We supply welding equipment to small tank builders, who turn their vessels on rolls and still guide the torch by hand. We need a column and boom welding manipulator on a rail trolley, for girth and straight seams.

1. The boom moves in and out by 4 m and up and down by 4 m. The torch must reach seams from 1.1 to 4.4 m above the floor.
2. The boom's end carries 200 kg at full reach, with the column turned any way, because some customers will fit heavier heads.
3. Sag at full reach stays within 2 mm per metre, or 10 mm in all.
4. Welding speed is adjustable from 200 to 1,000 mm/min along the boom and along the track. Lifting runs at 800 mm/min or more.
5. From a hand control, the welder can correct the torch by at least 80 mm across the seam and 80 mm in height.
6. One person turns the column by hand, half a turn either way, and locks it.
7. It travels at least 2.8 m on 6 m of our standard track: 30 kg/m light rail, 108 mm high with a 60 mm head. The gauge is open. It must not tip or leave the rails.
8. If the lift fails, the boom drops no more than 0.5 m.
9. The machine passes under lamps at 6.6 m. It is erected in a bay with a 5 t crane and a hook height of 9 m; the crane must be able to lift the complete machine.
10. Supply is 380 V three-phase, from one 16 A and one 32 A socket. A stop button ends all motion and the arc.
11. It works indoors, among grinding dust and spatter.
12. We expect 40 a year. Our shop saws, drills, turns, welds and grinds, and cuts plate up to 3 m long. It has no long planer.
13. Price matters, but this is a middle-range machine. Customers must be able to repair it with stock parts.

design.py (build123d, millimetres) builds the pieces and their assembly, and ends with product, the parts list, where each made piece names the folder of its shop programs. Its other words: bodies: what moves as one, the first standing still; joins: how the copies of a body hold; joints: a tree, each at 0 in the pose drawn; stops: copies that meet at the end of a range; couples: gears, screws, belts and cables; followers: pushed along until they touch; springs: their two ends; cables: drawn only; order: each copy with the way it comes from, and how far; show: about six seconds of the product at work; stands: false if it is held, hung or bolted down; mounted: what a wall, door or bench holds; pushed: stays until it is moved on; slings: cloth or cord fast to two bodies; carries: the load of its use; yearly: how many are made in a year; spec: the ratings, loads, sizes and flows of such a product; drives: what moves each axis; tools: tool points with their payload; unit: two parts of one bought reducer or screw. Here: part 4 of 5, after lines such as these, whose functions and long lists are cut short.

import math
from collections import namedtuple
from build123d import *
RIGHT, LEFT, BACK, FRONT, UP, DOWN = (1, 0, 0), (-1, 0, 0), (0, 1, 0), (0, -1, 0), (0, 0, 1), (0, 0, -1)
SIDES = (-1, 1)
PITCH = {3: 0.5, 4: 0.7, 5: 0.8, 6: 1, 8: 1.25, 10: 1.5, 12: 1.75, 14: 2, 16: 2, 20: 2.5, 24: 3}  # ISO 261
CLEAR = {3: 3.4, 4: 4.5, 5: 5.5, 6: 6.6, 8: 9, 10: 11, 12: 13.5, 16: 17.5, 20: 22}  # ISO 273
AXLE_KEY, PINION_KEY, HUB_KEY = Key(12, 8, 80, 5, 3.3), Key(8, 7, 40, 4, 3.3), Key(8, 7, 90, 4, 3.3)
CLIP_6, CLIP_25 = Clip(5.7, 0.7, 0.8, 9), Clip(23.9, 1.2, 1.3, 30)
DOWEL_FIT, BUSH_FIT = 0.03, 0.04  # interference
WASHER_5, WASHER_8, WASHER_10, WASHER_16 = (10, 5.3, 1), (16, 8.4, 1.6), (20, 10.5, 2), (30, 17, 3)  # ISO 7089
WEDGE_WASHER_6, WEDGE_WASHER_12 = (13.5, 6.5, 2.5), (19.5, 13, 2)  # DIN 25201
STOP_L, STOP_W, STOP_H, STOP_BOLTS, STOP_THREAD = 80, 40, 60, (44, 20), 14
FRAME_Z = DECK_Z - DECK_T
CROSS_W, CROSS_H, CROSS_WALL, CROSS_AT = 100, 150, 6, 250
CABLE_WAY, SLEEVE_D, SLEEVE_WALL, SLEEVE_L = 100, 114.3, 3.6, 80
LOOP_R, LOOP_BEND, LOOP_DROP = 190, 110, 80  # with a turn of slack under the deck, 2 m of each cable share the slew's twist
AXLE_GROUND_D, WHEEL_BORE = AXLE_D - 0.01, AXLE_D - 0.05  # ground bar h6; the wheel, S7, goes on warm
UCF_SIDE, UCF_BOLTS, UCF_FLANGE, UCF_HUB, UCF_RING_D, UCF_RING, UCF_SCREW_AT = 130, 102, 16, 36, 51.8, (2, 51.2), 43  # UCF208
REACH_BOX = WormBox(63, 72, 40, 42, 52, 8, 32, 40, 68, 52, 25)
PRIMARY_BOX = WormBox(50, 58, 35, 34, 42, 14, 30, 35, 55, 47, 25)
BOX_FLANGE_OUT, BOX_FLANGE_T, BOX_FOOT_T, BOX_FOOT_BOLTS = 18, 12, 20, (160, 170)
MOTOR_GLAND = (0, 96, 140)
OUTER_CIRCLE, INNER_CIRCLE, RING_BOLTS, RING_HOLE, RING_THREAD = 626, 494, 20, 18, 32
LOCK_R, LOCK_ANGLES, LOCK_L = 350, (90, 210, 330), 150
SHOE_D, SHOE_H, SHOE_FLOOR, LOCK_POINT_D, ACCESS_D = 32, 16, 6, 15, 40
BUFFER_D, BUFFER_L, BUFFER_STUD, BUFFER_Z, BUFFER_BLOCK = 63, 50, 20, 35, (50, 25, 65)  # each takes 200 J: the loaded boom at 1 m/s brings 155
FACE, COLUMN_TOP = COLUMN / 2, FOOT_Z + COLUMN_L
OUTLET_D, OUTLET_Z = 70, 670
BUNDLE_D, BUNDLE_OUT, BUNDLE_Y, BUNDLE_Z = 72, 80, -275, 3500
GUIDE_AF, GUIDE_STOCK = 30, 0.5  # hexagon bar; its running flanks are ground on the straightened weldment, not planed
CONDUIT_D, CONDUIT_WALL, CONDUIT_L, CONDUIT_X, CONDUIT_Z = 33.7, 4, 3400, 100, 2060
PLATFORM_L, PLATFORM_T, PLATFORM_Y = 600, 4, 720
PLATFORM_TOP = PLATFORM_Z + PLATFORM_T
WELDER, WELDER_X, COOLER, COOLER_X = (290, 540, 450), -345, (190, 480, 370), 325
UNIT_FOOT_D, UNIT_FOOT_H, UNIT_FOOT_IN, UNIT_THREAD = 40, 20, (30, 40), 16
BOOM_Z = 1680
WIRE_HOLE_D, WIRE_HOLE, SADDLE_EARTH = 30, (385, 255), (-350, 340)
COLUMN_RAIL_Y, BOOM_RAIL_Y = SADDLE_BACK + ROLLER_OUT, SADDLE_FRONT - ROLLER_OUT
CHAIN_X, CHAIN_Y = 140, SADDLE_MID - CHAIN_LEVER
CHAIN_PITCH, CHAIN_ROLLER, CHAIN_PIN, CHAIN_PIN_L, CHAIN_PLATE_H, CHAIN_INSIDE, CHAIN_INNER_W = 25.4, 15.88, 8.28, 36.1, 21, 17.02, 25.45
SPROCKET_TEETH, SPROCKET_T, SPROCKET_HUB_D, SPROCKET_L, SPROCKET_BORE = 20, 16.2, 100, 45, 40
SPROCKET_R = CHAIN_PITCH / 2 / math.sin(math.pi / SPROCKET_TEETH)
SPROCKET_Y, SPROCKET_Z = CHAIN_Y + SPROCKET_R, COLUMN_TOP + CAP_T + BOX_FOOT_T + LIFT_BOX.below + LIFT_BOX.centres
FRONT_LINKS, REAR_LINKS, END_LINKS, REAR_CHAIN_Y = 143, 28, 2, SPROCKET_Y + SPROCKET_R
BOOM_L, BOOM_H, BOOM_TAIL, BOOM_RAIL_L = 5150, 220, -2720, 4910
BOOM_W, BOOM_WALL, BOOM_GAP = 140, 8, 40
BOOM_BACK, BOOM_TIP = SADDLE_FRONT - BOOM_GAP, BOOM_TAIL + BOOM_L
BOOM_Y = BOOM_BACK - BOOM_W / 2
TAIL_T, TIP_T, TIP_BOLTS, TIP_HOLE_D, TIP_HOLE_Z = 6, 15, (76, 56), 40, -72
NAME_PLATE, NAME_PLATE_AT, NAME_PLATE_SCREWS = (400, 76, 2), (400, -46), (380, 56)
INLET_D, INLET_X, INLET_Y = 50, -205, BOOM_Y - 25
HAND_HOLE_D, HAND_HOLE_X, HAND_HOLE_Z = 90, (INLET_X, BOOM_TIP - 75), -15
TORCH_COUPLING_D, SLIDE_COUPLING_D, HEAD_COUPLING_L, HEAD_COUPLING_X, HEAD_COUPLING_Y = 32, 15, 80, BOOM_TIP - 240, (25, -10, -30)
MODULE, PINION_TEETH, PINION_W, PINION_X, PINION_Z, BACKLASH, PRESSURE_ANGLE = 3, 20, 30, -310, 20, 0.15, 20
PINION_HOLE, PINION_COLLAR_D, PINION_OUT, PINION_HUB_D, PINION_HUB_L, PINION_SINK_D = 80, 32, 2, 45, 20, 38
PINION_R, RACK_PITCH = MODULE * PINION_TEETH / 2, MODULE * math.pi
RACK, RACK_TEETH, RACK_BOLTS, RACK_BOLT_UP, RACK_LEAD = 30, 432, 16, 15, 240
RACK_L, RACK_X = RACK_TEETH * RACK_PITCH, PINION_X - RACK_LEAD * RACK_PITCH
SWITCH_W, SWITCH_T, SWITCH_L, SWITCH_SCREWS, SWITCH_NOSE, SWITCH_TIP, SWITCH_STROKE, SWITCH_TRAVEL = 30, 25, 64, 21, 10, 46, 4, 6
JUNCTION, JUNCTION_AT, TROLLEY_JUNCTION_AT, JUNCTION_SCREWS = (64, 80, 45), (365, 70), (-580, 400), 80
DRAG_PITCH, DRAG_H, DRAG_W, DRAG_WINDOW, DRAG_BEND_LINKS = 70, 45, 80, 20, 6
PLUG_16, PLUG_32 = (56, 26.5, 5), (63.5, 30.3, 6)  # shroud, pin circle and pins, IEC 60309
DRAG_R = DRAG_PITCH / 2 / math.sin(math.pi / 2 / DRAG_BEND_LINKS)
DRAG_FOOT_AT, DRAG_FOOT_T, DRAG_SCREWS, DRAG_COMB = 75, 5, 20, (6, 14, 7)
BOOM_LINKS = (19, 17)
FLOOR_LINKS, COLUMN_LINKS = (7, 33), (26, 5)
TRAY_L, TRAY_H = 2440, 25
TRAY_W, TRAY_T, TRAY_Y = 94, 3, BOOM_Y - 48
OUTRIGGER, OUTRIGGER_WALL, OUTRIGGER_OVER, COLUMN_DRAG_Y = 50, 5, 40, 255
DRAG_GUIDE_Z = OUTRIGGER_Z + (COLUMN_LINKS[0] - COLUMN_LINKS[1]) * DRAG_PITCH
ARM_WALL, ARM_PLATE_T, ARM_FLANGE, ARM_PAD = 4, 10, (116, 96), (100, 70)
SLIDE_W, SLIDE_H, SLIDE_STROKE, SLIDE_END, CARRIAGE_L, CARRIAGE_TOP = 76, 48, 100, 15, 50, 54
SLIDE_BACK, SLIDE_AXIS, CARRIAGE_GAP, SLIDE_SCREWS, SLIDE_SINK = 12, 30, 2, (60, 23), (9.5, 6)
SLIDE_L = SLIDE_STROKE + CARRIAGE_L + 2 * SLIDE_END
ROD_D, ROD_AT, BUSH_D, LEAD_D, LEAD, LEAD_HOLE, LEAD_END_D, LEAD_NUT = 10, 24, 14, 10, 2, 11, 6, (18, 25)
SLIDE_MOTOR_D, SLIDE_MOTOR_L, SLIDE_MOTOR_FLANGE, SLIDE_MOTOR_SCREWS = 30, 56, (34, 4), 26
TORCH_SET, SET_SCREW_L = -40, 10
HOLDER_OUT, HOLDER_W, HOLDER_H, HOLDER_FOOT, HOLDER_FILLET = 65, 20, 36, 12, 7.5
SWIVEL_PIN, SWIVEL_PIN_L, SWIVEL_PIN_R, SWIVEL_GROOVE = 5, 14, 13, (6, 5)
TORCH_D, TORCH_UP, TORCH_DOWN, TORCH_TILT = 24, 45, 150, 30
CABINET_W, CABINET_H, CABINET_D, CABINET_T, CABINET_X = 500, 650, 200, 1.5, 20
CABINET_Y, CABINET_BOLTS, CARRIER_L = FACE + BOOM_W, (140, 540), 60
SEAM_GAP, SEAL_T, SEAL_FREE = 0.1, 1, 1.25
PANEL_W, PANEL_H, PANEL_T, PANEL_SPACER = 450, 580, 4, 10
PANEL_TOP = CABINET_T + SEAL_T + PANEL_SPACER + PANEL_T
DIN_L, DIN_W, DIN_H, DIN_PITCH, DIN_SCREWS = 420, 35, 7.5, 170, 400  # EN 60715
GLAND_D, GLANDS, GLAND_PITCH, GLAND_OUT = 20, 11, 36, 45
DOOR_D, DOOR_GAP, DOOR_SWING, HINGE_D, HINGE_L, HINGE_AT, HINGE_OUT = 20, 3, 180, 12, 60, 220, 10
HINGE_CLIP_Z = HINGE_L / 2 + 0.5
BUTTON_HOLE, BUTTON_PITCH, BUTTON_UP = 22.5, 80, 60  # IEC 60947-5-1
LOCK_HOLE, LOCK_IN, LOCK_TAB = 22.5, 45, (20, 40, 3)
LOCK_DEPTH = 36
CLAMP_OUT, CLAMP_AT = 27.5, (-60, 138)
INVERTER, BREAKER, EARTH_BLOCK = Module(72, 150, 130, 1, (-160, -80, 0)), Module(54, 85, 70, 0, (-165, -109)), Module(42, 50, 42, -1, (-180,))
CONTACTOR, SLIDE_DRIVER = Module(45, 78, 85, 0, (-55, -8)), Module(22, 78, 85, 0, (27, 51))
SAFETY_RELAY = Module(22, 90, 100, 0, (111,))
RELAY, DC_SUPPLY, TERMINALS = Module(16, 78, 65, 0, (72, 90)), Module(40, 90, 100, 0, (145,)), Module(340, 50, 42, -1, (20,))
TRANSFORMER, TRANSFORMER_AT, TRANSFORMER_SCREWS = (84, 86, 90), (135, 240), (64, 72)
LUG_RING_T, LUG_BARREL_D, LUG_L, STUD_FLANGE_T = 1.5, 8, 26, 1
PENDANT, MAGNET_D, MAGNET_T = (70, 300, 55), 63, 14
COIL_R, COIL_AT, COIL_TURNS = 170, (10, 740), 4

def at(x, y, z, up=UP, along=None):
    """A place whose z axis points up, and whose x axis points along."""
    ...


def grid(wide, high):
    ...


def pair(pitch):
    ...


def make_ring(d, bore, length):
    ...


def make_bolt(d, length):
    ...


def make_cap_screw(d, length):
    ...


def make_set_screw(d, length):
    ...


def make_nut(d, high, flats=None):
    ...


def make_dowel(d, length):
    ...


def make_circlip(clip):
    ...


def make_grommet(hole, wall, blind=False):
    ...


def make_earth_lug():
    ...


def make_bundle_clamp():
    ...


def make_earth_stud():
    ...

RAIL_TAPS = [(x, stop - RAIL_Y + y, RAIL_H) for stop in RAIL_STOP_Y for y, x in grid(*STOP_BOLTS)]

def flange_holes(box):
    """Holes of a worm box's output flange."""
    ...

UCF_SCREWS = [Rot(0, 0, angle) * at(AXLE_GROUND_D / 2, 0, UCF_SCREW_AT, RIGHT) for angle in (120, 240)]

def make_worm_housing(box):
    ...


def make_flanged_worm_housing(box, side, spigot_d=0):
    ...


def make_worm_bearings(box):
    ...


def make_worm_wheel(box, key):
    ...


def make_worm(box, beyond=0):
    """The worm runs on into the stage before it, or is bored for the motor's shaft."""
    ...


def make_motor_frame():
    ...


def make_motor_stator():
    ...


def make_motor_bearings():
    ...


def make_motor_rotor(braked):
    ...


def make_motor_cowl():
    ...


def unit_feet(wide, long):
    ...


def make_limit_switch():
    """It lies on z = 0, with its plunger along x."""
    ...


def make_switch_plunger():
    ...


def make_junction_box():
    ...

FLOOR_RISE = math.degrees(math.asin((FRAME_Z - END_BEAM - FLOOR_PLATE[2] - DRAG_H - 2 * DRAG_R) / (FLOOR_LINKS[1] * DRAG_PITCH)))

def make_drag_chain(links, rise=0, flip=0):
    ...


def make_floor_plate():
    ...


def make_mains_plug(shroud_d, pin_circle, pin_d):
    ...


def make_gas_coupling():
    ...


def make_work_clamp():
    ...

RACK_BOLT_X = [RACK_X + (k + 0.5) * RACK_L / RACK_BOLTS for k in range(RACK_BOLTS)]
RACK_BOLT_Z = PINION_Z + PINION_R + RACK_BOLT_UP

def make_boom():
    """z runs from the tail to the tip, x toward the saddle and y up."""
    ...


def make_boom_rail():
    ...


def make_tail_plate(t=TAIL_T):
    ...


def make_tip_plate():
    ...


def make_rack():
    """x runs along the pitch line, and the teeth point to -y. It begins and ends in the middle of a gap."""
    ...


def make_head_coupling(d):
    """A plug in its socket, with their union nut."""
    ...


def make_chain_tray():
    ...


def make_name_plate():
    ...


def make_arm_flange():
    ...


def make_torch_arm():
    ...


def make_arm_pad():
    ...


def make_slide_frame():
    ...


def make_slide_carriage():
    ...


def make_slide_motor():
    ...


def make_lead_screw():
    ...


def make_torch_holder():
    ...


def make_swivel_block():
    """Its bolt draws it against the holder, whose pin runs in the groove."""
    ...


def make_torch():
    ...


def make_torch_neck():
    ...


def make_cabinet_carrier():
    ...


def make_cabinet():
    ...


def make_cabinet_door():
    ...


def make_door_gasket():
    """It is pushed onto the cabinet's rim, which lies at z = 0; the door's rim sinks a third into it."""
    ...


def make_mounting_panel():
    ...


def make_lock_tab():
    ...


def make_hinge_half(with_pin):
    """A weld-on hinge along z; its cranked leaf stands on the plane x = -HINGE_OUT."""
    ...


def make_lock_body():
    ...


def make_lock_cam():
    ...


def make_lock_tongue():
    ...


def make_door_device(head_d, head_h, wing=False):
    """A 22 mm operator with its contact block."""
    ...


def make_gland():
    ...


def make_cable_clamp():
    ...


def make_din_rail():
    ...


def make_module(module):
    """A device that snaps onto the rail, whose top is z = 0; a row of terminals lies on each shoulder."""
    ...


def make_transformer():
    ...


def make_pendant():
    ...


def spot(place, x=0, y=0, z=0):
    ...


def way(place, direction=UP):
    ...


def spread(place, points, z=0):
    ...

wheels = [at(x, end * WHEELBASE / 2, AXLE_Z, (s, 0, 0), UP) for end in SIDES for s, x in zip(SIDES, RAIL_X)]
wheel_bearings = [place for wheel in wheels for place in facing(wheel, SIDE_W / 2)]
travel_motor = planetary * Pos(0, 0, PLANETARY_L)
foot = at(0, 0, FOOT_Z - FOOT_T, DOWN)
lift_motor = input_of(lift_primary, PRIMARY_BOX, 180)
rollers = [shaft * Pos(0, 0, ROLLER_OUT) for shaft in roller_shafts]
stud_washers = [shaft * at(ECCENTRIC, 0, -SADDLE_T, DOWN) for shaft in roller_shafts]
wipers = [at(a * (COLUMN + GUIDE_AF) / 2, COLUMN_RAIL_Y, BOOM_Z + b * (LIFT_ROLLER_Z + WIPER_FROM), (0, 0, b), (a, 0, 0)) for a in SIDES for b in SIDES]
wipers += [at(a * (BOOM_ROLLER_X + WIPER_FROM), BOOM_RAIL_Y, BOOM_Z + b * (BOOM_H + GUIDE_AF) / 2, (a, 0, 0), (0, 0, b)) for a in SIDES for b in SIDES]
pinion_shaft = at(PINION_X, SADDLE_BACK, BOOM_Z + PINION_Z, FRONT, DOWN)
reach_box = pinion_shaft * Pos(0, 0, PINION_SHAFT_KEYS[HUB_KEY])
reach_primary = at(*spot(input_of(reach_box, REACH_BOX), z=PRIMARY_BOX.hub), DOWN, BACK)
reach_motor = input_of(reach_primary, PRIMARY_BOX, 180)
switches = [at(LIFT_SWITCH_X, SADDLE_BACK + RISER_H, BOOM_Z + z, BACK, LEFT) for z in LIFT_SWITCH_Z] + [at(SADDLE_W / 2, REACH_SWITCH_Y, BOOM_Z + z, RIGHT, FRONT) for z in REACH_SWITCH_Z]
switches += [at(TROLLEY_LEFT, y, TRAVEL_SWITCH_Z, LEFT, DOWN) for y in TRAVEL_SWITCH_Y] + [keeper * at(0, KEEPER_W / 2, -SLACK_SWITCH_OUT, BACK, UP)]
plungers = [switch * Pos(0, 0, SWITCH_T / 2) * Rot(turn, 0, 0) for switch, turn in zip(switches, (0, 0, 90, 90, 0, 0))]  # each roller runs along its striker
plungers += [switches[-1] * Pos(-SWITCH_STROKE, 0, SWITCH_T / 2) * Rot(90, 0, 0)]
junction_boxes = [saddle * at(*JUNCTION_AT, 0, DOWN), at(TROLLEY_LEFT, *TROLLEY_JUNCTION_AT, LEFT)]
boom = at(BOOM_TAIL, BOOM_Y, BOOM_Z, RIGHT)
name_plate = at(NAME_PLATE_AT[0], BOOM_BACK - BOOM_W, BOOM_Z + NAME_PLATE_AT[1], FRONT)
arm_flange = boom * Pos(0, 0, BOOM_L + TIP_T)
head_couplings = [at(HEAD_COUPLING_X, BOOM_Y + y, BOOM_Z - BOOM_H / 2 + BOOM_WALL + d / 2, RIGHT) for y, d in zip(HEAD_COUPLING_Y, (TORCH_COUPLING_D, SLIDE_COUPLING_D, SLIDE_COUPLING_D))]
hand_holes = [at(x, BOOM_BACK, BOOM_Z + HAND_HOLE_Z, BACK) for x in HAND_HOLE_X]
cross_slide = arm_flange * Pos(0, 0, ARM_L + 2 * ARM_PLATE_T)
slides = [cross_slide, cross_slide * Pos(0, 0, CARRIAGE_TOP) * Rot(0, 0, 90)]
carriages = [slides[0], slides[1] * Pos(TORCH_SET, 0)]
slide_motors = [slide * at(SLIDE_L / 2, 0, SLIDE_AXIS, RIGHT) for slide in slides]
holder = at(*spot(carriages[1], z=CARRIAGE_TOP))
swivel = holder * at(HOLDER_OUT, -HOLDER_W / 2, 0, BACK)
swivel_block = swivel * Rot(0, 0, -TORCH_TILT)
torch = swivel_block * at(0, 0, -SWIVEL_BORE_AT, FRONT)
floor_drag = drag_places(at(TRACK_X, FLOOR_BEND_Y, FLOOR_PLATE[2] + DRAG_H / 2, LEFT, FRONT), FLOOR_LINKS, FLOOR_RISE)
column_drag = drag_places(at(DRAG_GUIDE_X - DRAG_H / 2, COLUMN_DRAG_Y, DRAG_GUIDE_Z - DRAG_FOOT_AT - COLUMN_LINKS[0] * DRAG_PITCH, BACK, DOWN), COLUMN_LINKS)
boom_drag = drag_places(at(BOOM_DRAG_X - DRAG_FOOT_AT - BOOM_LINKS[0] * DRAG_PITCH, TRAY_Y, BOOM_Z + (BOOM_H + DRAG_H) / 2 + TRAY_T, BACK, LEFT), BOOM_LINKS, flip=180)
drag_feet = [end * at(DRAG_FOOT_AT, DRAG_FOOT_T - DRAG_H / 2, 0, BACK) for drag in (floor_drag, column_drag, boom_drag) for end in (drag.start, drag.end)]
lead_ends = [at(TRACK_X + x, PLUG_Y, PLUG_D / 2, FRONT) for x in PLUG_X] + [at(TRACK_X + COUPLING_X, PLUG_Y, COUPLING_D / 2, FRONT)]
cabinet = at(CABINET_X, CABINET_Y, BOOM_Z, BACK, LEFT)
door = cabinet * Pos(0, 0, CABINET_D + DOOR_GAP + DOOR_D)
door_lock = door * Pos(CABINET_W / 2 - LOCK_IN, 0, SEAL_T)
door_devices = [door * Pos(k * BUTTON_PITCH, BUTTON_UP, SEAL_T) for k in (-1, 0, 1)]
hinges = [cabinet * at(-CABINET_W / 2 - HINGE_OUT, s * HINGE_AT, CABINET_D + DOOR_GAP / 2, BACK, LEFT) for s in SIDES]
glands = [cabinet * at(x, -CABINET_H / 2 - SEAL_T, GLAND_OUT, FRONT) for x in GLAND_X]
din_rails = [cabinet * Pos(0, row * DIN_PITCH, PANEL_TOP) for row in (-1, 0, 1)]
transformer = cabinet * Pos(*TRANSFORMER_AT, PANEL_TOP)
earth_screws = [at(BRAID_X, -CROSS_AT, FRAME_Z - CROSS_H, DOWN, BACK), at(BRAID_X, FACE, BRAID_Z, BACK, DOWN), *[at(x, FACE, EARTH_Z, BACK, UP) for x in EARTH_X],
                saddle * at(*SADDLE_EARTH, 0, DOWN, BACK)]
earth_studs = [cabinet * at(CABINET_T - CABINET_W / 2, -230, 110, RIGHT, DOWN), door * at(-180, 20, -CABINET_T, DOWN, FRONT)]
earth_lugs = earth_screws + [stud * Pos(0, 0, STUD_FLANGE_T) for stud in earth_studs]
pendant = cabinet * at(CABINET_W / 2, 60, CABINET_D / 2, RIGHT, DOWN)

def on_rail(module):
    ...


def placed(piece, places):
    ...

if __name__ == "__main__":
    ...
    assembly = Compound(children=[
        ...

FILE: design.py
        *placed(make_bolt(10, 30), [pinion_shaft * at(x, y, -BOX_FLANGE_T, DOWN) for x, y in flange_holes(REACH_BOX)]),  # Reach drive bolt
        reach_box * make_flanged_worm_housing(REACH_BOX, 1, PINION_HOLE - 0.1),  # Reach gearbox-1
        reach_box * make_worm_bearings(REACH_BOX),  # Reach gearbox bearings-1
        reach_box * make_worm_wheel(REACH_BOX, PINION_KEY),  # Reach worm wheel-1
        reach_box * make_worm(REACH_BOX, 2 * PRIMARY_BOX.hub),  # Reach worm-1
        reach_primary * make_worm_housing(PRIMARY_BOX),  # Reach primary box-1
        reach_primary * make_worm_bearings(PRIMARY_BOX),  # Reach primary bearings-1
        reach_primary * make_worm_wheel(PRIMARY_BOX, PINION_KEY),  # Reach primary wheel-1
        reach_primary * make_worm(PRIMARY_BOX),  # Reach primary worm-1
        reach_motor * make_motor_frame(),  # Reach motor frame-1
        reach_motor * make_motor_stator(),  # Reach motor stator-1
        reach_motor * make_motor_bearings(),  # Reach motor bearings-1
        reach_motor * make_motor_rotor(False),  # Reach motor rotor-1
        reach_motor * make_motor_cowl(),  # Reach motor cowl-1
        *placed(make_limit_switch(), switches),  # Limit switch
        *placed(make_switch_plunger(), plungers),  # Switch plunger
        *placed(make_cap_screw(4, 35), [switch * Pos(0, s * SWITCH_SCREWS / 2, SWITCH_T) for switch in switches for s in SIDES]),  # Switch screw
        *placed(make_junction_box(), junction_boxes),  # Junction box
        *placed(make_cap_screw(4, 12), [p for box in junction_boxes for p in spread(box, pair(JUNCTION_SCREWS), 3)]),  # Junction screw
        boom * make_boom(),  # Boom-1
        *placed(make_boom_rail(), [at(BOOM_TAIL + BOOM_RAIL_L, BOOM_RAIL_Y, BOOM_Z + s * (BOOM_H + GUIDE_AF) / 2, LEFT, (0, -s, 0)) for s in SIDES]),  # Boom rail
        boom * Pos(0, 0, -TAIL_T) * make_tail_plate(),  # Tail plate-1
        boom * Pos(0, 0, BOOM_L) * make_tip_plate(),  # Tip plate-1
        at(BOOM_TAIL + TRAY_L / 2, TRAY_Y, BOOM_Z + BOOM_H / 2) * make_chain_tray(),  # Chain tray-1
        at(RACK_X, BOOM_BACK + RACK, BOOM_Z + PINION_Z + PINION_R, FRONT) * make_rack(),  # Rack-1
        *placed(make_ring(*WASHER_8), [at(x, BOOM_BACK + RACK, BOOM_Z + RACK_BOLT_Z, BACK) for x in RACK_BOLT_X]),  # Rack washer
        *placed(make_bolt(8, 40), [at(x, BOOM_BACK + RACK + WASHER_8[2], BOOM_Z + RACK_BOLT_Z, BACK) for x in RACK_BOLT_X]),  # Rack bolt
        name_plate * make_name_plate(),  # Name plate-1
        *placed(make_cap_screw(4, 10), spread(name_plate, grid(*NAME_PLATE_SCREWS), NAME_PLATE[2])),  # Name plate screw
        at(INLET_X, INLET_Y, BOOM_Z + BOOM_H / 2) * make_grommet(INLET_D, BOOM_WALL),  # Boom grommet-1
        arm_flange * Pos(0, TIP_HOLE_Z) * make_grommet(TIP_HOLE_D, TIP_T),  # Tip grommet-1
        *placed(make_grommet(HAND_HOLE_D, BOOM_WALL, True), hand_holes),  # Hand hole cover
        head_couplings[0] * make_head_coupling(TORCH_COUPLING_D),  # Torch coupling-1
        *placed(make_head_coupling(SLIDE_COUPLING_D), head_couplings[1:]),  # Slide coupling
        arm_flange * make_arm_flange(),  # Arm flange-1
        arm_flange * Pos(0, 0, ARM_PLATE_T) * make_torch_arm(),  # Torch arm-1
        cross_slide * Pos(0, 0, -ARM_PLATE_T) * make_arm_pad(),  # Arm pad-1
        *placed(make_bolt(12, 25), spread(arm_flange, grid(*TIP_BOLTS), ARM_PLATE_T)),  # Arm bolt
        *placed(make_slide_frame(), slides),  # Slide frame
        *placed(make_cap_screw(5, 16), [p for slide in slides for p in spread(slide, grid(*SLIDE_SCREWS), SLIDE_BACK - SLIDE_SINK[1])]),  # Slide screw
        *placed(make_slide_carriage(), carriages),  # Slide carriage
        *placed(make_dowel(ROD_D, SLIDE_L), [p for motor in slide_motors for p in spread(motor, pair(2 * ROD_AT), -SLIDE_L)]),  # Guide rod
        *placed(make_set_screw(5, 12), [slide * Pos((SLIDE_END - SLIDE_L) / 2, s * ROD_AT, SLIDE_AXIS + ROD_D / 2 + 12) for slide in slides for s in SIDES]),  # Rod set screw
        *placed(make_ring(BUSH_D + BUSH_FIT, ROD_D + 0.04, 20), [p * at(end * (CARRIAGE_L / 2 - 20), s * ROD_AT, SLIDE_AXIS, (end, 0, 0)) for p in carriages for end in SIDES for s in SIDES]),  # Rod bush
        *placed(make_ring(ROD_D + BUSH_FIT, LEAD_END_D + 0.04, 10), [motor * Pos(0, 0, SLIDE_END - SLIDE_L - 10) for motor in slide_motors]),  # End bush
        *placed(make_slide_motor(), slide_motors),  # Slide motor
        *placed(make_lead_screw(), slide_motors),  # Lead screw
        *placed(make_ring(LEAD_NUT[0] + BUSH_FIT, LEAD_D + 0.1, LEAD_NUT[1]), [p * at(-CARRIAGE_L / 2, 0, SLIDE_AXIS, RIGHT) for p in carriages]),  # Lead nut
        *placed(make_set_screw(6, SET_SCREW_L), [p * Pos((LEAD_NUT[1] - CARRIAGE_L) / 2, 0, SLIDE_AXIS + (LEAD_NUT[0] + BUSH_FIT) / 2 + SET_SCREW_L) for p in carriages]),  # Nut set screw
        *placed(make_cap_screw(3, 10), [p for motor in slide_motors for p in spread(motor, grid(SLIDE_MOTOR_SCREWS, SLIDE_MOTOR_SCREWS), SLIDE_MOTOR_FLANGE[1])]),  # Slide motor screw
        holder * make_torch_holder(),  # Torch holder-1
        *placed(make_cap_screw(5, 20), spread(holder * at(HOLDER_FOOT, 0, 0, RIGHT), grid(*SLIDE_SCREWS))),  # Holder screw
        swivel * Pos(SWIVEL_PIN_R, 0, 1 - SWIVEL_GROOVE[1]) * make_dowel(SWIVEL_PIN, SWIVEL_PIN_L),  # Swivel pin-1
        swivel_block * make_swivel_block(),  # Swivel block-1
        swivel * Pos(0, 0, HOLDER_W) * make_ring(*WASHER_10),  # Swivel washer-1
        swivel * Pos(0, 0, HOLDER_W + WASHER_10[2]) * make_bolt(10, 40),  # Swivel bolt-1
        torch * make_torch(),  # Torch-1
        torch * make_torch_neck(),  # Torch neck-1
        torch * at(0, -(TORCH_D - 0.1) / 2 - 12, 0, FRONT) * make_cap_screw(6, 12),  # Torch screw-1
        at(*spot(drag_feet[0])[:2], 0, UP, BACK) * make_floor_plate(),  # Floor plate-1
        lead_ends[0] * make_mains_plug(*PLUG_16),  # Mains plug-1
        lead_ends[1] * make_mains_plug(*PLUG_32),  # Welder plug-1
        lead_ends[2] * make_work_clamp(),  # Work clamp-1
        lead_ends[3] * make_gas_coupling(),  # Gas coupling-1
        floor_drag.bend * make_drag_chain(FLOOR_LINKS, FLOOR_RISE),  # Floor drag chain-1
        column_drag.bend * make_drag_chain(COLUMN_LINKS),  # Column drag chain-1
        boom_drag.bend * make_drag_chain(BOOM_LINKS, flip=180),  # Boom drag chain-1
        *placed(make_ring(*WASHER_5), [p for foot in drag_feet for p in spread(foot, pair(DRAG_SCREWS))]),  # Drag chain washer
        *placed(make_cap_screw(5, 14), [p for foot in drag_feet for p in spread(foot, pair(DRAG_SCREWS), WASHER_5[2])]),  # Drag chain screw
        *placed(make_cabinet_carrier(), [at(CABINET_X, FACE + BOOM_W / 2, BOOM_Z + (s * CABINET_BOLTS[1] - CARRIER_L) / 2) for s in SIDES]),  # Cabinet carrier
        cabinet * make_cabinet(),  # Cabinet-1
        *placed(make_ring(14, 8.7, SEAL_T), spread(cabinet, grid(*CABINET_BOLTS), CABINET_T)),  # Bonded seal
        *placed(make_ring(18, CLEAR[8], PANEL_SPACER), spread(cabinet, grid(*CABINET_BOLTS), CABINET_T + SEAL_T)),  # Panel spacer
        cabinet * Pos(0, 0, PANEL_TOP - PANEL_T) * make_mounting_panel(),  # Mounting panel-1
        *placed(make_bolt(8, 25), spread(cabinet, grid(*CABINET_BOLTS), PANEL_TOP)),  # Cabinet bolt
        *placed(make_din_rail(), din_rails),  # DIN rail
        *placed(make_cap_screw(4, 6), [p for rail in din_rails for p in spread(rail, pair(DIN_SCREWS), 1)] + spread(transformer, grid(*TRANSFORMER_SCREWS), 2)),  # Panel screw
        *placed(make_module(INVERTER), on_rail(INVERTER)),  # Inverter
        *placed(make_module(BREAKER), on_rail(BREAKER)),  # Breaker
        transformer * make_transformer(),  # Transformer-1
        *placed(make_module(CONTACTOR), on_rail(CONTACTOR)),  # Contactor
        *placed(make_module(SLIDE_DRIVER), on_rail(SLIDE_DRIVER)),  # Slide driver
        *placed(make_module(RELAY), on_rail(RELAY)),  # Relay
        *placed(make_module(SAFETY_RELAY), on_rail(SAFETY_RELAY)),  # Safety relay
        *placed(make_module(DC_SUPPLY), on_rail(DC_SUPPLY)),  # DC supply
        *placed(make_module(TERMINALS), on_rail(TERMINALS)),  # Terminal strip
        *placed(make_module(EARTH_BLOCK), on_rail(EARTH_BLOCK)),  # Earth terminal
        *placed(make_earth_lug(), earth_lugs),  # Earth lug
        *placed(make_cap_screw(6, 10), [screw * Pos(0, 0, LUG_RING_T) for screw in earth_screws]),  # Earth screw
        *placed(make_earth_stud(), earth_studs),  # Earth stud
        *placed(make_nut(6, 6, 10), [stud * Pos(0, 0, STUD_FLANGE_T + LUG_RING_T) for stud in earth_studs]),  # Earth nut
        *placed(make_bundle_clamp(), [at(0, BUNDLE_Y, FRAME_Z - CROSS_H, DOWN, BACK), at(0, FACE, BUNDLE_Z, BACK, UP)]),  # Bundle clamp
        *placed(make_gland(), glands),  # Cable gland
        *placed(make_ring(25, GLAND_D + 0.2, SEAL_FREE), [gland * Pos(0, 0, -SEAL_T) for gland in glands]),  # Gland seal
        *placed(make_nut(GLAND_D, 6, 26), [gland * at(0, 0, -SEAL_T - CABINET_T, DOWN) for gland in glands]),  # Gland nut
        cabinet * at(CABINET_T - CABINET_W / 2, *CLAMP_AT, RIGHT, UP) * make_cable_clamp(),  # Cable clamp-1
        cabinet * Pos(0, 0, CABINET_D) * make_door_gasket(),  # Door gasket-1
        door * at(0, 0, 0, DOWN) * make_cabinet_door(),  # Cabinet door-1
        *placed(make_hinge_half(True), hinges),  # Hinge pin half
        *placed(make_hinge_half(False), hinges),  # Hinge socket half
        *placed(make_circlip(CLIP_6), [p * Pos(0, 0, HINGE_CLIP_Z) for p in hinges]),  # Hinge circlip
        door_lock * make_lock_body(),  # Lock body-1
        door_lock * make_lock_cam(),  # Lock cam-1
        door_lock * Pos(0, 0, -LOCK_DEPTH) * make_lock_tongue(),  # Lock tongue-1
        door_lock * at(0, 0, -LOCK_DEPTH - 3, DOWN) * make_ring(*WEDGE_WASHER_6),  # Tongue lock washer-1
        door_lock * at(0, 0, -LOCK_DEPTH - 3 - WEDGE_WASHER_6[2], DOWN) * make_cap_screw(6, 10),  # Tongue screw-1
        door * Pos((CABINET_W - LOCK_TAB[0]) / 2 - CABINET_T, 0, SEAL_T - LOCK_DEPTH) * make_lock_tab(),  # Lock tab-1
        door_devices[0] * make_door_device(56, 14, True),  # Isolator-1
        door_devices[1] * make_door_device(24, 13),  # Start button-1
        door_devices[2] * make_door_device(40, 28),  # Stop button-1
        *placed(make_ring(28, 22.2, SEAL_FREE), [p * Pos(0, 0, -SEAL_T) for p in (door_lock, *door_devices)]),  # Bezel seal
        *placed(make_nut(22, 6, 28), [p * at(0, 0, -SEAL_T - CABINET_T, DOWN) for p in (door_lock, *door_devices)]),  # Door nut
        pendant * make_pendant(),  # Pendant-1
        pendant * make_ring(MAGNET_D, 0, MAGNET_T),  # Pendant magnet-1
    ])


# Cables

def cable(d, *corners, finish="black rubber"):
    """From end to end through corners (body, point), each rounded to over three diameters or to its own radius."""
    points = [Vector(*corner[1]) for corner in corners]
    heads = [(b - a).normalized() for a, b in zip(points, points[1:])]
    through = [(corners[0][0], points[0], heads[0])]
    for (body, _, *radius), point, before, after in zip(corners[1:-1], points[1:], heads, heads[1:]):
        lead = (radius[0] if radius else 3.4 * d) * math.tan(math.radians(before.get_angle(after)) / 2)
        through += [(body, point - before * lead, before), (body, point + after * lead, after)] if lead > 2 else [(body, point, after)]
    through.append((corners[-1][0], points[-1], heads[-1]))
    return {"d": d, "finish": finish, "through": [[body, list(point), list(head)] for body, point, head in through]}


def in_drag(drag, lane, start, end):
    """Corners of a cable that lies in a drag chain, lane to the side of its middle."""
    return [(start, spot(drag.start, 0, 0, -lane)), (start, spot(drag.bend, DRAG_R - 3, 0, lane), DRAG_R - 6),
            (start, spot(drag.second, 3 - DRAG_R, 0, lane), DRAG_R - 6), (end, [a + lane * b for a, b in zip(spot(drag.end), way(drag.bend))])]


def lift_chain_runs(x):
    front, rear = [SPROCKET_Z - (links - END_LINKS) * CHAIN_PITCH + CHAIN_ROLLER / 2 for links in (FRONT_LINKS, REAR_LINKS)]
    return {"d": CHAIN_INNER_W, "finish": "blackened steel", "through": [
        ["saddle", (x, CHAIN_Y, front), UP], ["column", (x, CHAIN_Y, SPROCKET_Z), UP], ["column", (x, SPROCKET_Y, SPROCKET_Z + SPROCKET_R), BACK],
        ["column", (x, REAR_CHAIN_Y, SPROCKET_Z), DOWN], ["counterweight", (x, REAR_CHAIN_Y, rear), DOWN]]}


def from_gland(k, drop=110):
    return [("column", spot(glands[k], z=DIN_PITCH + (TERMINALS.high - CABINET_H) / 2)), ("column", spot(glands[k], z=drop))]


def through_slew(x, y, start=-600):
    """From under the deck once round in the loop tray, up through the slewing ring, and out at the column's back."""
    z, r = FRAME_Z - CROSS_H - BUNDLE_OUT - y, LOOP_R + x
    loop = [("trolley", (a * r, b * r, z - k * LOOP_DROP / 3), LOOP_BEND + x) for k, (a, b) in enumerate(((1, -1), (1, 1), (-1, 1), (-1, -1)))]
    return [("trolley", (x, start, z)), ("trolley", (x, -r, z)), *loop, ("trolley", (x, -r, z - LOOP_DROP)), ("trolley", (x, y, z - LOOP_DROP)),
            ("column", (x, y, OUTLET_Z - y)), ("column", (x, COLUMN_DRAG_Y + y, OUTLET_Z - y))]


def to_switch(body, switch, straight):
    return [(body, spot(switch, -SWITCH_L - more, 0, SWITCH_T / 2)) for more in (straight, 0)]


def from_lug(k, body, straight=30):
    return [(body, spot(earth_lugs[k], LUG_L + more, 0, LUG_BARREL_D / 2)) for more in (0, straight)]


def from_floor(lane, plug, in_ring):
    turn = spot(floor_drag.start, 200 - abs(lane), 0, -lane)
    return [("track", spot(plug)), ("track", (spot(plug)[0], *turn[1:])), ("track", turn), *in_drag(floor_drag, lane, "track", "trolley"),
            ("trolley", spot(floor_drag.end, 160, 0, lane)), *through_slew(*in_ring)]


def up_column(lane, x):
    """Up behind the column, over the guide, and through the drag chain to the saddle's top."""
    y, top = COLUMN_DRAG_Y + lane, DRAG_GUIDE_Z + 130
    return [("column", (x, y, BOOM_Z - CABINET_H / 2 - 110)), ("column", (x / 4, y, top)), ("column", (spot(column_drag.start)[0], y, top)),
            *in_drag(column_drag, lane, "column", "saddle"), ("saddle", (spot(column_drag.end)[0], y, HARNESS_Z))]


def along_boom(lane, side, up, coupling):
    """From the saddle's top through the boom's drag chain and the boom to a coupling near its tip."""
    x, low = -275 + lane, BOOM_Z + TIP_HOLE_Z + up
    return [("saddle", (x, COLUMN_DRAG_Y + lane, HARNESS_Z)), ("saddle", (x, TRAY_Y - lane, HARNESS_Z)), *in_drag(boom_drag, -lane, "boom", "saddle")[::-1],
            ("boom", spot(boom_drag.start, 60, 0, lane)), ("boom", (INLET_X + up, INLET_Y + side, spot(boom_drag.start)[2])), ("boom", (INLET_X + up, INLET_Y + side, low)),
            ("boom", spot(coupling, z=-100)), ("boom", spot(coupling))]


def through_tip(side, up, coupling):
    return [*[("boom", spot(coupling, z=HEAD_COUPLING_L + more)) for more in (0, 25)], *[("boom", (BOOM_TIP + x, BOOM_Y + side, BOOM_Z + TIP_HOLE_Z + up)) for x in (-25, 70)]]


def to_welder(x, z):
    return [("column", (WELDER_X + x, 350, z)), ("column", (WELDER_X + x, PLATFORM_Y - WELDER[1] / 2, z))]


def coil():
    """The pendant's spare cable, which lies on the platform."""
    (x, y), square = COIL_AT, ((-1, 1), (1, 1), (1, -1), (-1, -1))
    turns = [(x + a * COIL_R, y + b * COIL_R, PLATFORM_TOP + 6 + 3 * k) for k, (a, b) in enumerate(square * COIL_TURNS)]
    down, up = (x - COIL_R, y - COIL_R - 100), (x - COIL_R - 25, y - COIL_R)
    return [("column", (*down, 1150)), ("column", (*down, turns[0][2])), *[("column", corner, COIL_R - 10) for corner in turns[:-1]], ("column", (*up, turns[-1][2])), ("column", (*up, 1200))]


def wire(start, start_x, end, end_x, lane, finish="black plastic"):
    """A bundle in the cabinet from the top of one device to another in the same or the next row."""
    y, z = start.row * DIN_PITCH, PANEL_TOP + 12 + 6 * lane
    run = y + (66 if start.row == 0 else 100)
    last = y + end.high / 2 if end.row == start.row else end.row * DIN_PITCH - end.high / 2
    return cable(5, *[("column", spot(cabinet, *p, z)) for p in ((start_x, y + start.high / 2), (start_x, run), (end_x, run), (end_x, last))], finish=finish)


def door_wire(k):
    """From the terminal strip, past the hinges, to a device on the door."""
    x, y, z = -228 + 7 * k, -120 + 7 * k, CABINET_D - 55 - 7 * k
    fixed = [(-146 + 7 * k, TERMINALS.high / 2 - DIN_PITCH, 40), (-146 + 7 * k, y, 40), (x, y, 40), (x, y, z)]
    swinging = [(x, BUTTON_UP, z), ((k - 1) * BUTTON_PITCH, BUTTON_UP, z), ((k - 1) * BUTTON_PITCH, BUTTON_UP, CABINET_D + DOOR_GAP + DOOR_D - 50)]
    return cable(6, *[("column", spot(cabinet, *p)) for p in fixed], *[("door", spot(cabinet, *p)) for p in swinging], finish="grey plastic")


HARNESS_Z, CONDUIT_Y = spot(boom_drag.end)[2], FACE + CONDUIT_D / 2
TRAVEL_GLAND, LIFT_GLAND, REACH_GLAND = [Pos(spot(motor, *MOTOR_GLAND)) for motor in (travel_motor, lift_motor, reach_motor)]
EARTH_WIRE = "green-yellow plastic"
JUNCTION_LID, JUNCTION_TOP = Pos(spot(junction_boxes[0], z=JUNCTION[2])), BOOM_Z + JUNCTION_AT[1] + JUNCTION[1] / 2
SWITCH_RUN = JUNCTION[1] / 2 + 25  # the travel switches' cables run so far under their box; their clips are left out

# Lists for the product

def copies(piece, *numbers):
    return [f"{piece}-{n}" for n in numbers]


def series(piece, last, first=1):
    return copies(piece, *range(first, last + 1))


def joined(how, piece, *others):
    return [[piece, other, how] for other in others]


def put(names, direction=None, travel=100):
    return {"put": [names] if isinstance(names, str) else names, **({"from": direction, "travel": travel} if direction else {})}


def one_by_one(names, direction, travel=100):
    return [put(name, direction, travel) for name in names]


def laid(*names):
    return [{"put": [name], "in_place": "threaded"} for name in names]


def made(material, finish, *names):
    return {name: {"folder": name.lower().replace(" ", "_"), "material": material, "finish": finish} for name in names}


def bought(name, material, finish, grams=None, **more):
    return {"bought": name, "material": material, "finish": finish, **({"grams": grams} if grams else {}), **more}


def thread(d, start, end, male=False, pitch=None):
    return {"male": male, "d": d, "pitch": pitch or PITCH[d], "from": start, "to": end}


def foot_threads(unit):
    return [thread(8, (x, y, 0), (x, y, UNIT_THREAD)) for x, y in unit_feet(*unit[:2])]


def hinge(name, on, place, **more):
    return {"name": name, "type": "hinge", "on": on, "moves": name, "at": spot(place), "axis": way(place), **more}


def slide(name, on, moves, place, axis, ends, **more):
    return {"name": name, "type": "slide", "on": on, "moves": moves, "at": spot(place), "axis": axis, "range": ends, **more}


def geared_motor(axis, name, paint, motor_paint, first_stage, braked):
    parts = {"gearbox": ("cast iron", paint), "gearbox bearings": (BEARING_STEEL, "steel"), "worm wheel": ("phosphor bronze", "bronze"), "worm": (WORM_STEEL, "steel"),
             **{part: (material, finish or paint) for part, (material, finish) in first_stage.items()},
             "motor frame": ("aluminium", motor_paint), "motor stator": ("electrical steel M400-50A", "copper", 4500), "motor bearings": (BEARING_STEEL, "steel"),
             "motor rotor": (C45, "steel"), "motor cowl": ("steel DC01", motor_paint), **({"motor brake": ("steel", "blackened steel", 1400)} if braked else {})}
    return {f"{axis} {part}": bought(name, *data) for part, data in parts.items()}


S235, S355, C45, CRMO, ALU = "mild steel S235", "structural steel S355", "steel C45", "alloy steel 42CrMo4", "aluminium 6061-T6"
BEARING_STEEL, WORM_STEEL = "bearing steel 100Cr6", "case-hardening steel 16MnCr5"
YELLOW, BLACK, DECK_GREY, GREEN, GREY_GREEN, LIGHT_GREY = "#dc9012 paint", "#1d1e1e paint", "#77736c paint", "#35502f paint", "#4c564e paint", "#c9cccb paint"
WORM_STAGE = {"primary box": ("cast iron", None), "primary bearings": (BEARING_STEEL, "steel"), "primary wheel": ("phosphor bronze", "bronze"), "primary worm": (WORM_STEEL, "steel")}
PLANETARY_STAGE = {"planetary housing": ("cast iron", None), "planet carrier": (WORM_STEEL, "steel"), "sun pinion": (WORM_STEEL, "steel")}
TRAVEL_DRIVE = geared_motor("Travel", "planetary and worm gearbox size 80, 400:1, with IEC 80 brake motor 0.75 kW 1400 rpm 380 V", GREEN, LIGHT_GREY, PLANETARY_STAGE, True)
LIFT_DRIVE = geared_motor("Lift", "double worm gearbox size 50/90, 750:1, with IEC 80 brake motor 0.75 kW 1400 rpm 380 V", GREY_GREEN, "#6b716d paint", WORM_STAGE, True)
REACH_DRIVE = geared_motor("Reach", "double worm gearbox size 50/63, 225:1, with IEC 80 motor 0.55 kW 1400 rpm 380 V", GREY_GREEN, "#34383a paint", WORM_STAGE, False)
LIFT_DRIVE["Lift worm wheel"]["threads"] = [thread(12, (0, 0, s * (CHAIN_X + SPROCKET_T / 2 - 0.5)), (0, 0, s * (CHAIN_X + SPROCKET_T / 2 - 32))) for s in SIDES]
SLEWING_RING, UCF, BEARING = "crossed roller slewing bearing 110.25.560.03, sealed, 662 x 458 x 75", "four-bolt flanged bearing unit 208, bore 40, grub screws", "taper roller bearing 32008, 40 x 68 x 19, 71 kN static"
LIFT_CHAIN = "roller chain 16B-1, open length of 181 pitches, 60 kN"
HAND_BOX = "pendant with twelve buttons, speed knob, emergency stop with 2 NC, pot magnet 63 and 6 m of cable, 24 V"
SWITCH, SLIDE_DRIVE = "roller plunger limit switch 3 A 24 V DC, spring return, IP65, head set in steps of 90 degrees", "planetary gear motor 24 V 6 W 100 rpm with lead screw Tr10x2 and nut"
TORCH, HINGE, LOCK = "straight TIG machine torch 400 A, water-cooled, barrel 24", "weld-on hinge 60 x 12, cranked leaves, through pin with a circlip groove", "quarter-turn wing latch 22, grip 36"
TOMMY_SCREW = "tommy screw M20 x 150 with snap-on swivel pad 32, friction-lined"
FASTENERS = {  # class 8.8 or better; those of the drives, the counterweight, the saddle and the boom go in with thread locker
    "Stop bolt": "ISO4762 M8x70", "Hook bolt": "ISO4017 M12x30", "Bearing bolt": "ISO4017 M14x30", "Travel drive bolt": "ISO4017 M10x65", "Ring screw": "ISO4017 M16x90",
    "Ring dowel": "ISO2338 10x35", "Ring washer": "ISO7089 M16", "Foot bolt": "ISO4017 M16x60", "Cap bolt": "ISO4017 M12x40", "Sprocket bolt": "ISO4017 M12x25", "Anchor nut": "ISO4032 M16",
    "Yoke bolt": "ISO4017 M20x70", "Pad bolt": "ISO4017 M8x35", "Roller bolt": "ISO4017 M16x35", "Keeper bolt": "ISO4017 M10x100", "Stud nut": "ISO4032 M24", "Jam nut": "ISO4035 M24",
    "Reach drive bolt": "ISO4017 M10x30", "Striker screw": "ISO4762 M4x12", "Switch screw": "ISO4762 M4x35", "Junction screw": "ISO4762 M4x12", "Rack bolt": "ISO4017 M8x40", "Rack washer": "ISO7089 M8", "Name plate screw": "ISO4762 M4x10",
    "Arm bolt": "ISO4017 M12x25", "Slide screw": "ISO4762 M5x16", "Rod set screw": "ISO4026 M5x12", "Slide motor screw": "ISO4762 M3x10", "Holder screw": "ISO4762 M5x20",
    "Torch screw": "ISO4762 M6x12", "Drag chain screw": "ISO4762 M5x14", "Bearing set screw": "ISO4026 M8x8", "Tongue screw": "ISO4762 M6x10", "Cabinet bolt": "ISO4017 M8x25", "Panel screw": "ISO4762 M4x6",
    "Nut set screw": "ISO4026 M6x10", "Earth screw": "ISO4762 M6x10", "Wiper screw": "ISO4762 M6x20", "Cover bolt": "ISO4017 M8x16", "Unit bolt": "ISO4017 M8x16",
    "Swivel pin": "ISO2338 5x14", "Swivel washer": "ISO7089 M10", "Swivel bolt": "ISO4017 M10x40"}
CHEEKS, AXLES = ["Drive cheek-1", *series("Side cheek", 3)], ["Drive axle-1", "Driven axle-1", *series("Idle axle", 2)]
WHEELS, HEAD_COUPLINGS = ["Wheel-1", "Wide wheel-1", "Wheel-2", "Wide wheel-2"], ["Torch coupling-1", *series("Slide coupling", 2)]
ROLLER_NAMES = [f"{axis} roller {n}" for axis in ("lift", "boom") for n in range(1, 5)]
SLIDE_NAMES = ["cross", "height"]
SWITCHES = {  # what carries each, what presses it, and how far it is pressed as drawn
    "down switch": ("saddle", "Striker-1", 0), "up switch": ("saddle", "Striker-2", 0), "in switch": ("saddle", "Striker-3", 0), "out switch": ("saddle", "Striker-4", 0),
    "back switch": ("trolley", "Striker-5", 0), "front switch": ("trolley", "Striker-6", 0), "slack chain switch": ("saddle", "Catch-1", SWITCH_STROKE)}
RAIL_DEVICES = [["Terminal strip-1", "Earth terminal-1"], [*series("Breaker", 2), *series("Contactor", 2), *series("Slide driver", 2), *series("Relay", 2), "Safety relay-1", "DC supply-1"], series("Inverter", 3)]
DOOR_DEVICES = ["Isolator-1", "Start button-1", "Stop button-1"]
DRAG_CHAINS = {"Floor drag chain": ("track", "trolley"), "Column drag chain": ("column", "saddle"), "Boom drag chain": ("boom", "saddle")}
FOOT_WASHERS = series("Ring washer", 2 * RING_BOLTS, RING_BOLTS + 1)
UNDER_CABINET = [*copies("Foot bolt", 5, 6, 7), *FOOT_WASHERS[4:7], "Lock screw-1"]
GROMMETS = {"Deck": (CABLE_WAY, "Deck-1"), "Foot": (CABLE_WAY, "Foot flange-1"), "Column": (OUTLET_D, "Column-1"),
            "Saddle": (WIRE_HOLE_D, "Saddle-1"), "Boom": (INLET_D, "Boom-1"), "Tip": (TIP_HOLE_D, "Tip plate-1")}
UNLOCKED = {f"slew lock {n}": 360 for n in (1, 2, 3)}


def whole(drive):
    return [f"{part}-1" for part in drive]


def standing(drive):
    return [f"{part}-1" for part in drive if not part.endswith(("wheel", "worm", "carrier", "pinion", "rotor"))]


def wheel_set(n):
    return [AXLES[n - 1], WHEELS[n - 1], f"Axle key-{n}", *series("Wheel spacer", 2 * n, 2 * n - 1), *series("Wheel bearing inner ring", 2 * n, 2 * n - 1),
            *series("Bearing set screw", 4 * n, 4 * n - 3)]


def slide_set(n):
    return [f"Slide frame-{n}", f"Slide motor-{n}", f"End bush-{n}", *series("Guide rod", 2 * n, 2 * n - 1), *series("Rod set screw", 2 * n, 2 * n - 1),
            *series("Slide screw", 4 * n, 4 * n - 3), *series("Slide motor screw", 4 * n, 4 * n - 3)]


def carriage_set(n):
    return [f"Slide carriage-{n}", f"Lead nut-{n}", *series("Rod bush", 4 * n, 4 * n - 3)]


def drag_screws(*numbers):
    return copies("Drag chain screw", *numbers) + copies("Drag chain washer", *numbers)


def bearing_steps(k):
    side = way(wheel_bearings[k - 1])
    return [put([f"Wheel bearing housing-{k}", f"Wheel bearing inner ring-{k}"], side, 220), put(series("Bearing bolt", 4 * k, 4 * k - 3), side)]


def wheel_steps(n):
    out = way(wheels[n - 1])
    return [{"group": f"axle {n}", "steps": [put(AXLES[n - 1]), put(f"Axle key-{n}", UP, 30)]}, put(f"Wheel spacer-{2 * n - 1}", out, 200), put(WHEELS[n - 1], DOWN, 250),
            put(f"@axle {n}", out, 300), put(f"Wheel spacer-{2 * n}", out, 250), *bearing_steps(2 * n)]


def roller_steps(n):
    out, nut_side = way(rollers[n - 1]), way(stud_washers[n - 1])
    near, far = [put([f"Roller bearing inner ring-{k}", f"Roller bearing outer ring-{k}"], side, 60) for k, side in ((2 * n - 1, nut_side), (2 * n, out))]
    steps = [put(f"Vee roller-{n}"), near, put(f"Cone spacer-{n}", out, 60), far, put(f"Roller shaft-{n}", nut_side), *one_by_one([f"Roller cap-{n}", f"Roller bolt-{n}"], out, 50)]
    return [{"group": f"roller {n}", "steps": steps}, put(f"@roller {n}", out), *one_by_one([f"Stud washer-{n}", f"Stud nut-{n}", f"Jam nut-{n}"], nut_side, 70)]


def wiper_steps(n):
    wiper = wipers[n - 1]
    return [*one_by_one([f"Wiper felt-{n}", f"Wiper cover-{n}"], way(wiper, RIGHT), 40), put(series("Wiper screw", 2 * n, 2 * n - 1), way(wiper), 40)]


def through_hand_hole(name, coupling):
    x, _, z = Vector(spot(hand_holes[1])) - Vector(spot(coupling, z=HEAD_COUPLING_L / 2))
    return {"put": [name], "path": [[x, 0, z], [0, BOOM_W, 0]]}


def slide_steps(n):
    motor_end, far_end = way(slides[n - 1], RIGHT), way(slides[n - 1], LEFT)
    carriage = [put(f"Slide carriage-{n}"), put([f"Lead nut-{n}", *series("Rod bush", 4 * n - 2, 4 * n - 3)], far_end, 40), put(series("Rod bush", 4 * n, 4 * n - 1), motor_end, 40),
                put(f"Nut set screw-{n}", RIGHT, 30)]
    return [put(f"Slide frame-{n}", RIGHT), put(series("Slide screw", 4 * n, 4 * n - 3), RIGHT), put(f"End bush-{n}", far_end, 30),
            {"group": f"carriage {n}", "steps": carriage}, put(f"@carriage {n}", RIGHT), put(series("Guide rod", 2 * n, 2 * n - 1), motor_end, 200),
            put(series("Rod set screw", 2 * n, 2 * n - 1), RIGHT, 30), put([f"Slide motor-{n}", f"Lead screw-{n}"], motor_end, 200), put(series("Slide motor screw", 4 * n, 4 * n - 3), motor_end)]


product = {
    "name": "Column and boom welding manipulator 4 x 4 m",
    "yearly": 40,
    "pieces": {
        **made(S235, BLACK, "Drive cheek", "Side cheek", "Beam end plate", "End beam", "Cross beam", "Tie beam", "Lifting lug", "Rail hook", "Stop block", "Switch riser", "Outrigger",
               "Chain tray", "Name plate", "Drag guide", "Bearer pad", "Platform bearer", "Platform", "Cap plate", "Weight yoke", "Catch keeper", "Floor plate", "Cross shaft", "Counterweight", "Pinion guard",
               "Beam cap", "Wheel cover", "Loop tray", "Striker stand", "Wiper bracket", "Wiper cover"),
        **made(S235, DECK_GREY, "Deck", "Seat plate", "Seat ring", "Cable sleeve", "Buffer block"),
        **made(S355, BLACK, "Saddle", "Chain bar"),
        **made("wear steel 450 HB", BLACK, "Catch"),
        **made(S355, YELLOW, "Column", "Boom"),
        **made(S235, YELLOW, "Foot flange", "Foot ring", "Weight stop", "Gusset", "Stop post", "Slew pin", "Cap bar", "Conduit", "Cabinet carrier", "Tail plate", "Tip plate"),
        **made(C45, YELLOW, "Column rail", "Boom rail"),
        **made(C45, "blackened steel", "Wheel", "Wide wheel", "Drive axle", "Driven axle", "Idle axle", "Vee roller", "Roller cap"),
        **made(CRMO, "blackened steel", "Roller shaft", "Stud washer", "Pinion shaft", "Chain anchor", "Catch pin", "Dog post"),
        **made(S235, "blackened steel", "Wheel spacer", "Cone spacer", "Drive spacer", "Slew dog", "Striker"),
        **made(S235, "#3c3e42 paint", "Arm flange", "Torch arm", "Arm pad"),
        **made(ALU, "aluminium", "Slide frame", "Slide carriage"),
        **made(ALU, "#24363a paint", "Torch holder", "Swivel block"),
        **made("steel DC01", LIGHT_GREY, "Cabinet", "Cabinet door", "Lock tab"),
        **made("galvanised steel DX51D", "zinc steel", "Mounting panel"),
        **made("acetal (POM)", "white plastic", "Guide pad"),
        **made("felt", "dark grey felt", "Wiper felt"),
        **made("spring steel", "blackened steel", "Catch spring"),
        **{name: {"bought": size} for name, size in FASTENERS.items()},
        **TRAVEL_DRIVE, **LIFT_DRIVE, **REACH_DRIVE,
        "Floor rail": bought("light rail 30 kg/m, GB/T 11264, 6 m, drilled for anchors and tapped for end stops", "steel", "#86705a paint",
                             threads=[thread(8, (x, y, z), (x, y, z - STOP_THREAD)) for x, y, z in RAIL_TAPS]),
        **{f"Slewing {part}": bought(SLEWING_RING, CRMO, "blackened steel") for part in ("inner ring", "rollers", "outer ring")},
        "Wheel bearing housing": bought(UCF, "cast iron", BLACK, 1550),
        "Wheel bearing inner ring": bought(UCF, BEARING_STEEL, "steel", 350, threads=[thread(8, spot(screw), spot(screw, z=(UCF_RING_D - AXLE_GROUND_D) / 2)) for screw in UCF_SCREWS]),
        "Roller bearing inner ring": bought(BEARING, BEARING_STEEL, "steel", 185),
        "Roller bearing outer ring": bought(BEARING, BEARING_STEEL, "steel", 95),
        "Axle key": bought("parallel key DIN 6885 A 12 x 8 x 80", C45, "steel"),
        "Rack": bought("rack module 3, 30 x 30, two lengths of 216 teeth, drilled 10 for M8", C45, "steel"),
        "Pinion": bought("spur gear module 3, 20 teeth, 30 wide, hub 45 x 20, bored 25 with keyway 8 and recessed for its circlip", C45, "blackened steel"),
        "Pinion key": bought("parallel key DIN 6885 A 8 x 7 x 40", C45, "steel"),
        "Hub key": bought("parallel key DIN 6885 A 8 x 7 x 90", C45, "steel"),
        "Spring pin": bought("spring pin ISO 8752 12 x 50", "spring steel", "blackened steel"),
        "Hinge circlip": bought("circlip DIN 471 6 x 0.7", "spring steel", "blackened steel", flexible=True),
        **{name: bought("circlip DIN 471 25 x 1.2", "spring steel", "blackened steel", flexible=True) for name in ("Pinion circlip", "Pin circlip")},
        "End washer": bought("shaft end washer 13 x 50 x 5", "steel", "blackened steel"),
        "Pad washer": bought("heavy washer DIN 6340 8.4 x 23 x 4", "steel", "blackened steel"),
        "Drag chain washer": bought("plain washer ISO 7089 5.3 x 10 x 1", "steel", "zinc steel"),
        "Sprocket lock washer": bought("wedge lock washer pair DIN 25201 M12", "steel", "zinc steel"),
        "Tongue lock washer": bought("wedge lock washer pair DIN 25201 M6, wide", "steel", "zinc steel"),
        "Earth lug": bought("crimp ring terminal M6, bare, for the earth wire", "copper", "tin"),
        "Earth stud": bought("weld stud M6 x 12, ISO 13918", S235, "copper", threads=[thread(6, (0, 0, 2), (0, 0, 12), True)]),
        "Earth nut": bought("serrated lock nut M6", "steel", "zinc steel", threads=[thread(6, (0, 0, 0), (0, 0, 6))]),
        "Bonded seal": bought("bonded seal M8, 8.7 x 14 x 1, nitrile lip", "steel", "zinc steel"),
        "Gland seal": bought("flat sealing ring 20 x 25 x 1.25", "rubber NBR", "black rubber"),
        "Bezel seal": bought("flat sealing ring 22 x 28 x 1.25", "rubber NBR", "black rubber"),
        "Conduit cap": bought("ribbed conduit end cap with a 12 cable bush, for 1 inch pipe", "rubber EPDM", "black rubber"),
        "Bundle clamp": bought("rubber-lined cable clamp 72 on a post, M6", "steel", "zinc steel", 160, threads=[thread(6, (0, 0, 0), (0, 0, -8), True)]),
        "Cable clamp": bought("self-adhesive cable clamp 27", "PA6", "white plastic"),
        "Door gasket": bought("push-on EPDM foam edge gasket 8 x 10.5 with a steel-cored clip, for 1.5 sheet", "foam", "black rubber"),
        **{f"{name} plug": bought(f"mains plug IEC 60309, 5 poles, {amperes} A 380 V, with cord grip", "PA6 V0", "red plastic", grams) for name, amperes, grams in (("Mains", 16, 180), ("Welder", 32, 260))},
        "Gas coupling": bought("quick coupling for inert gas, EN 561, hose 5", "brass", "brass"),
        "Work clamp": bought("magnetic welding work clamp 400 A", "brass", "brass", 1100),
        "Panel spacer": bought("spacer sleeve 9 x 18 x 10", "steel", "zinc steel"),
        "Slew buffer": bought("rubber crane buffer 63 x 50 with stud M10, 200 J at 25 kN", "rubber NR", "black rubber", 230, threads=[thread(10, (0, 0, 0), (0, 0, -BUFFER_STUD), True)]),
        "Lock screw": bought(TOMMY_SCREW, "steel", "blackened steel", threads=[thread(20, (0, 0, LOCK_L), (0, 0, SHOE_H + 2), True)]),
        "Lock shoe": bought(TOMMY_SCREW, "steel", "blackened steel"),
        "Sprocket": bought("sprocket 16B-1, 20 hardened teeth, bore 40, keyway 12", C45, "blackened steel"),
        **{f"Lift chain {part}": bought(LIFT_CHAIN, "steel", "blackened steel") for part in ("wrap", "end")},
        **{name: bought(f"cable drag chain 45 x 80, radius 135, {sum(links) + DRAG_BEND_LINKS} pinned links, end brackets with strain relief", "PA6-GF30", "black plastic",
                        100 * (sum(links) + DRAG_BEND_LINKS), flexible=True)
           for name, links in zip(DRAG_CHAINS, (FLOOR_LINKS, COLUMN_LINKS, BOOM_LINKS))},
        "Limit switch": bought(SWITCH, "zinc", "grey paint", 140),
        "Switch plunger": bought(SWITCH, "steel", "steel", 15),
        "Junction box": bought("junction box 64 x 80 x 45, IP65, with 8 terminals", "PC", "grey plastic", 150),
        **{f"{wall} grommet": bought(f"rubber grommet for a {d} hole", "rubber", "black rubber") for wall, (d, _) in GROMMETS.items()},
        "Blind grommet": bought(f"ribbed blind plug for a {ACCESS_D} hole", "rubber", "black rubber"),
        "Hand hole cover": bought(f"blind rubber grommet for a {HAND_HOLE_D} hole", "rubber", "black rubber"),
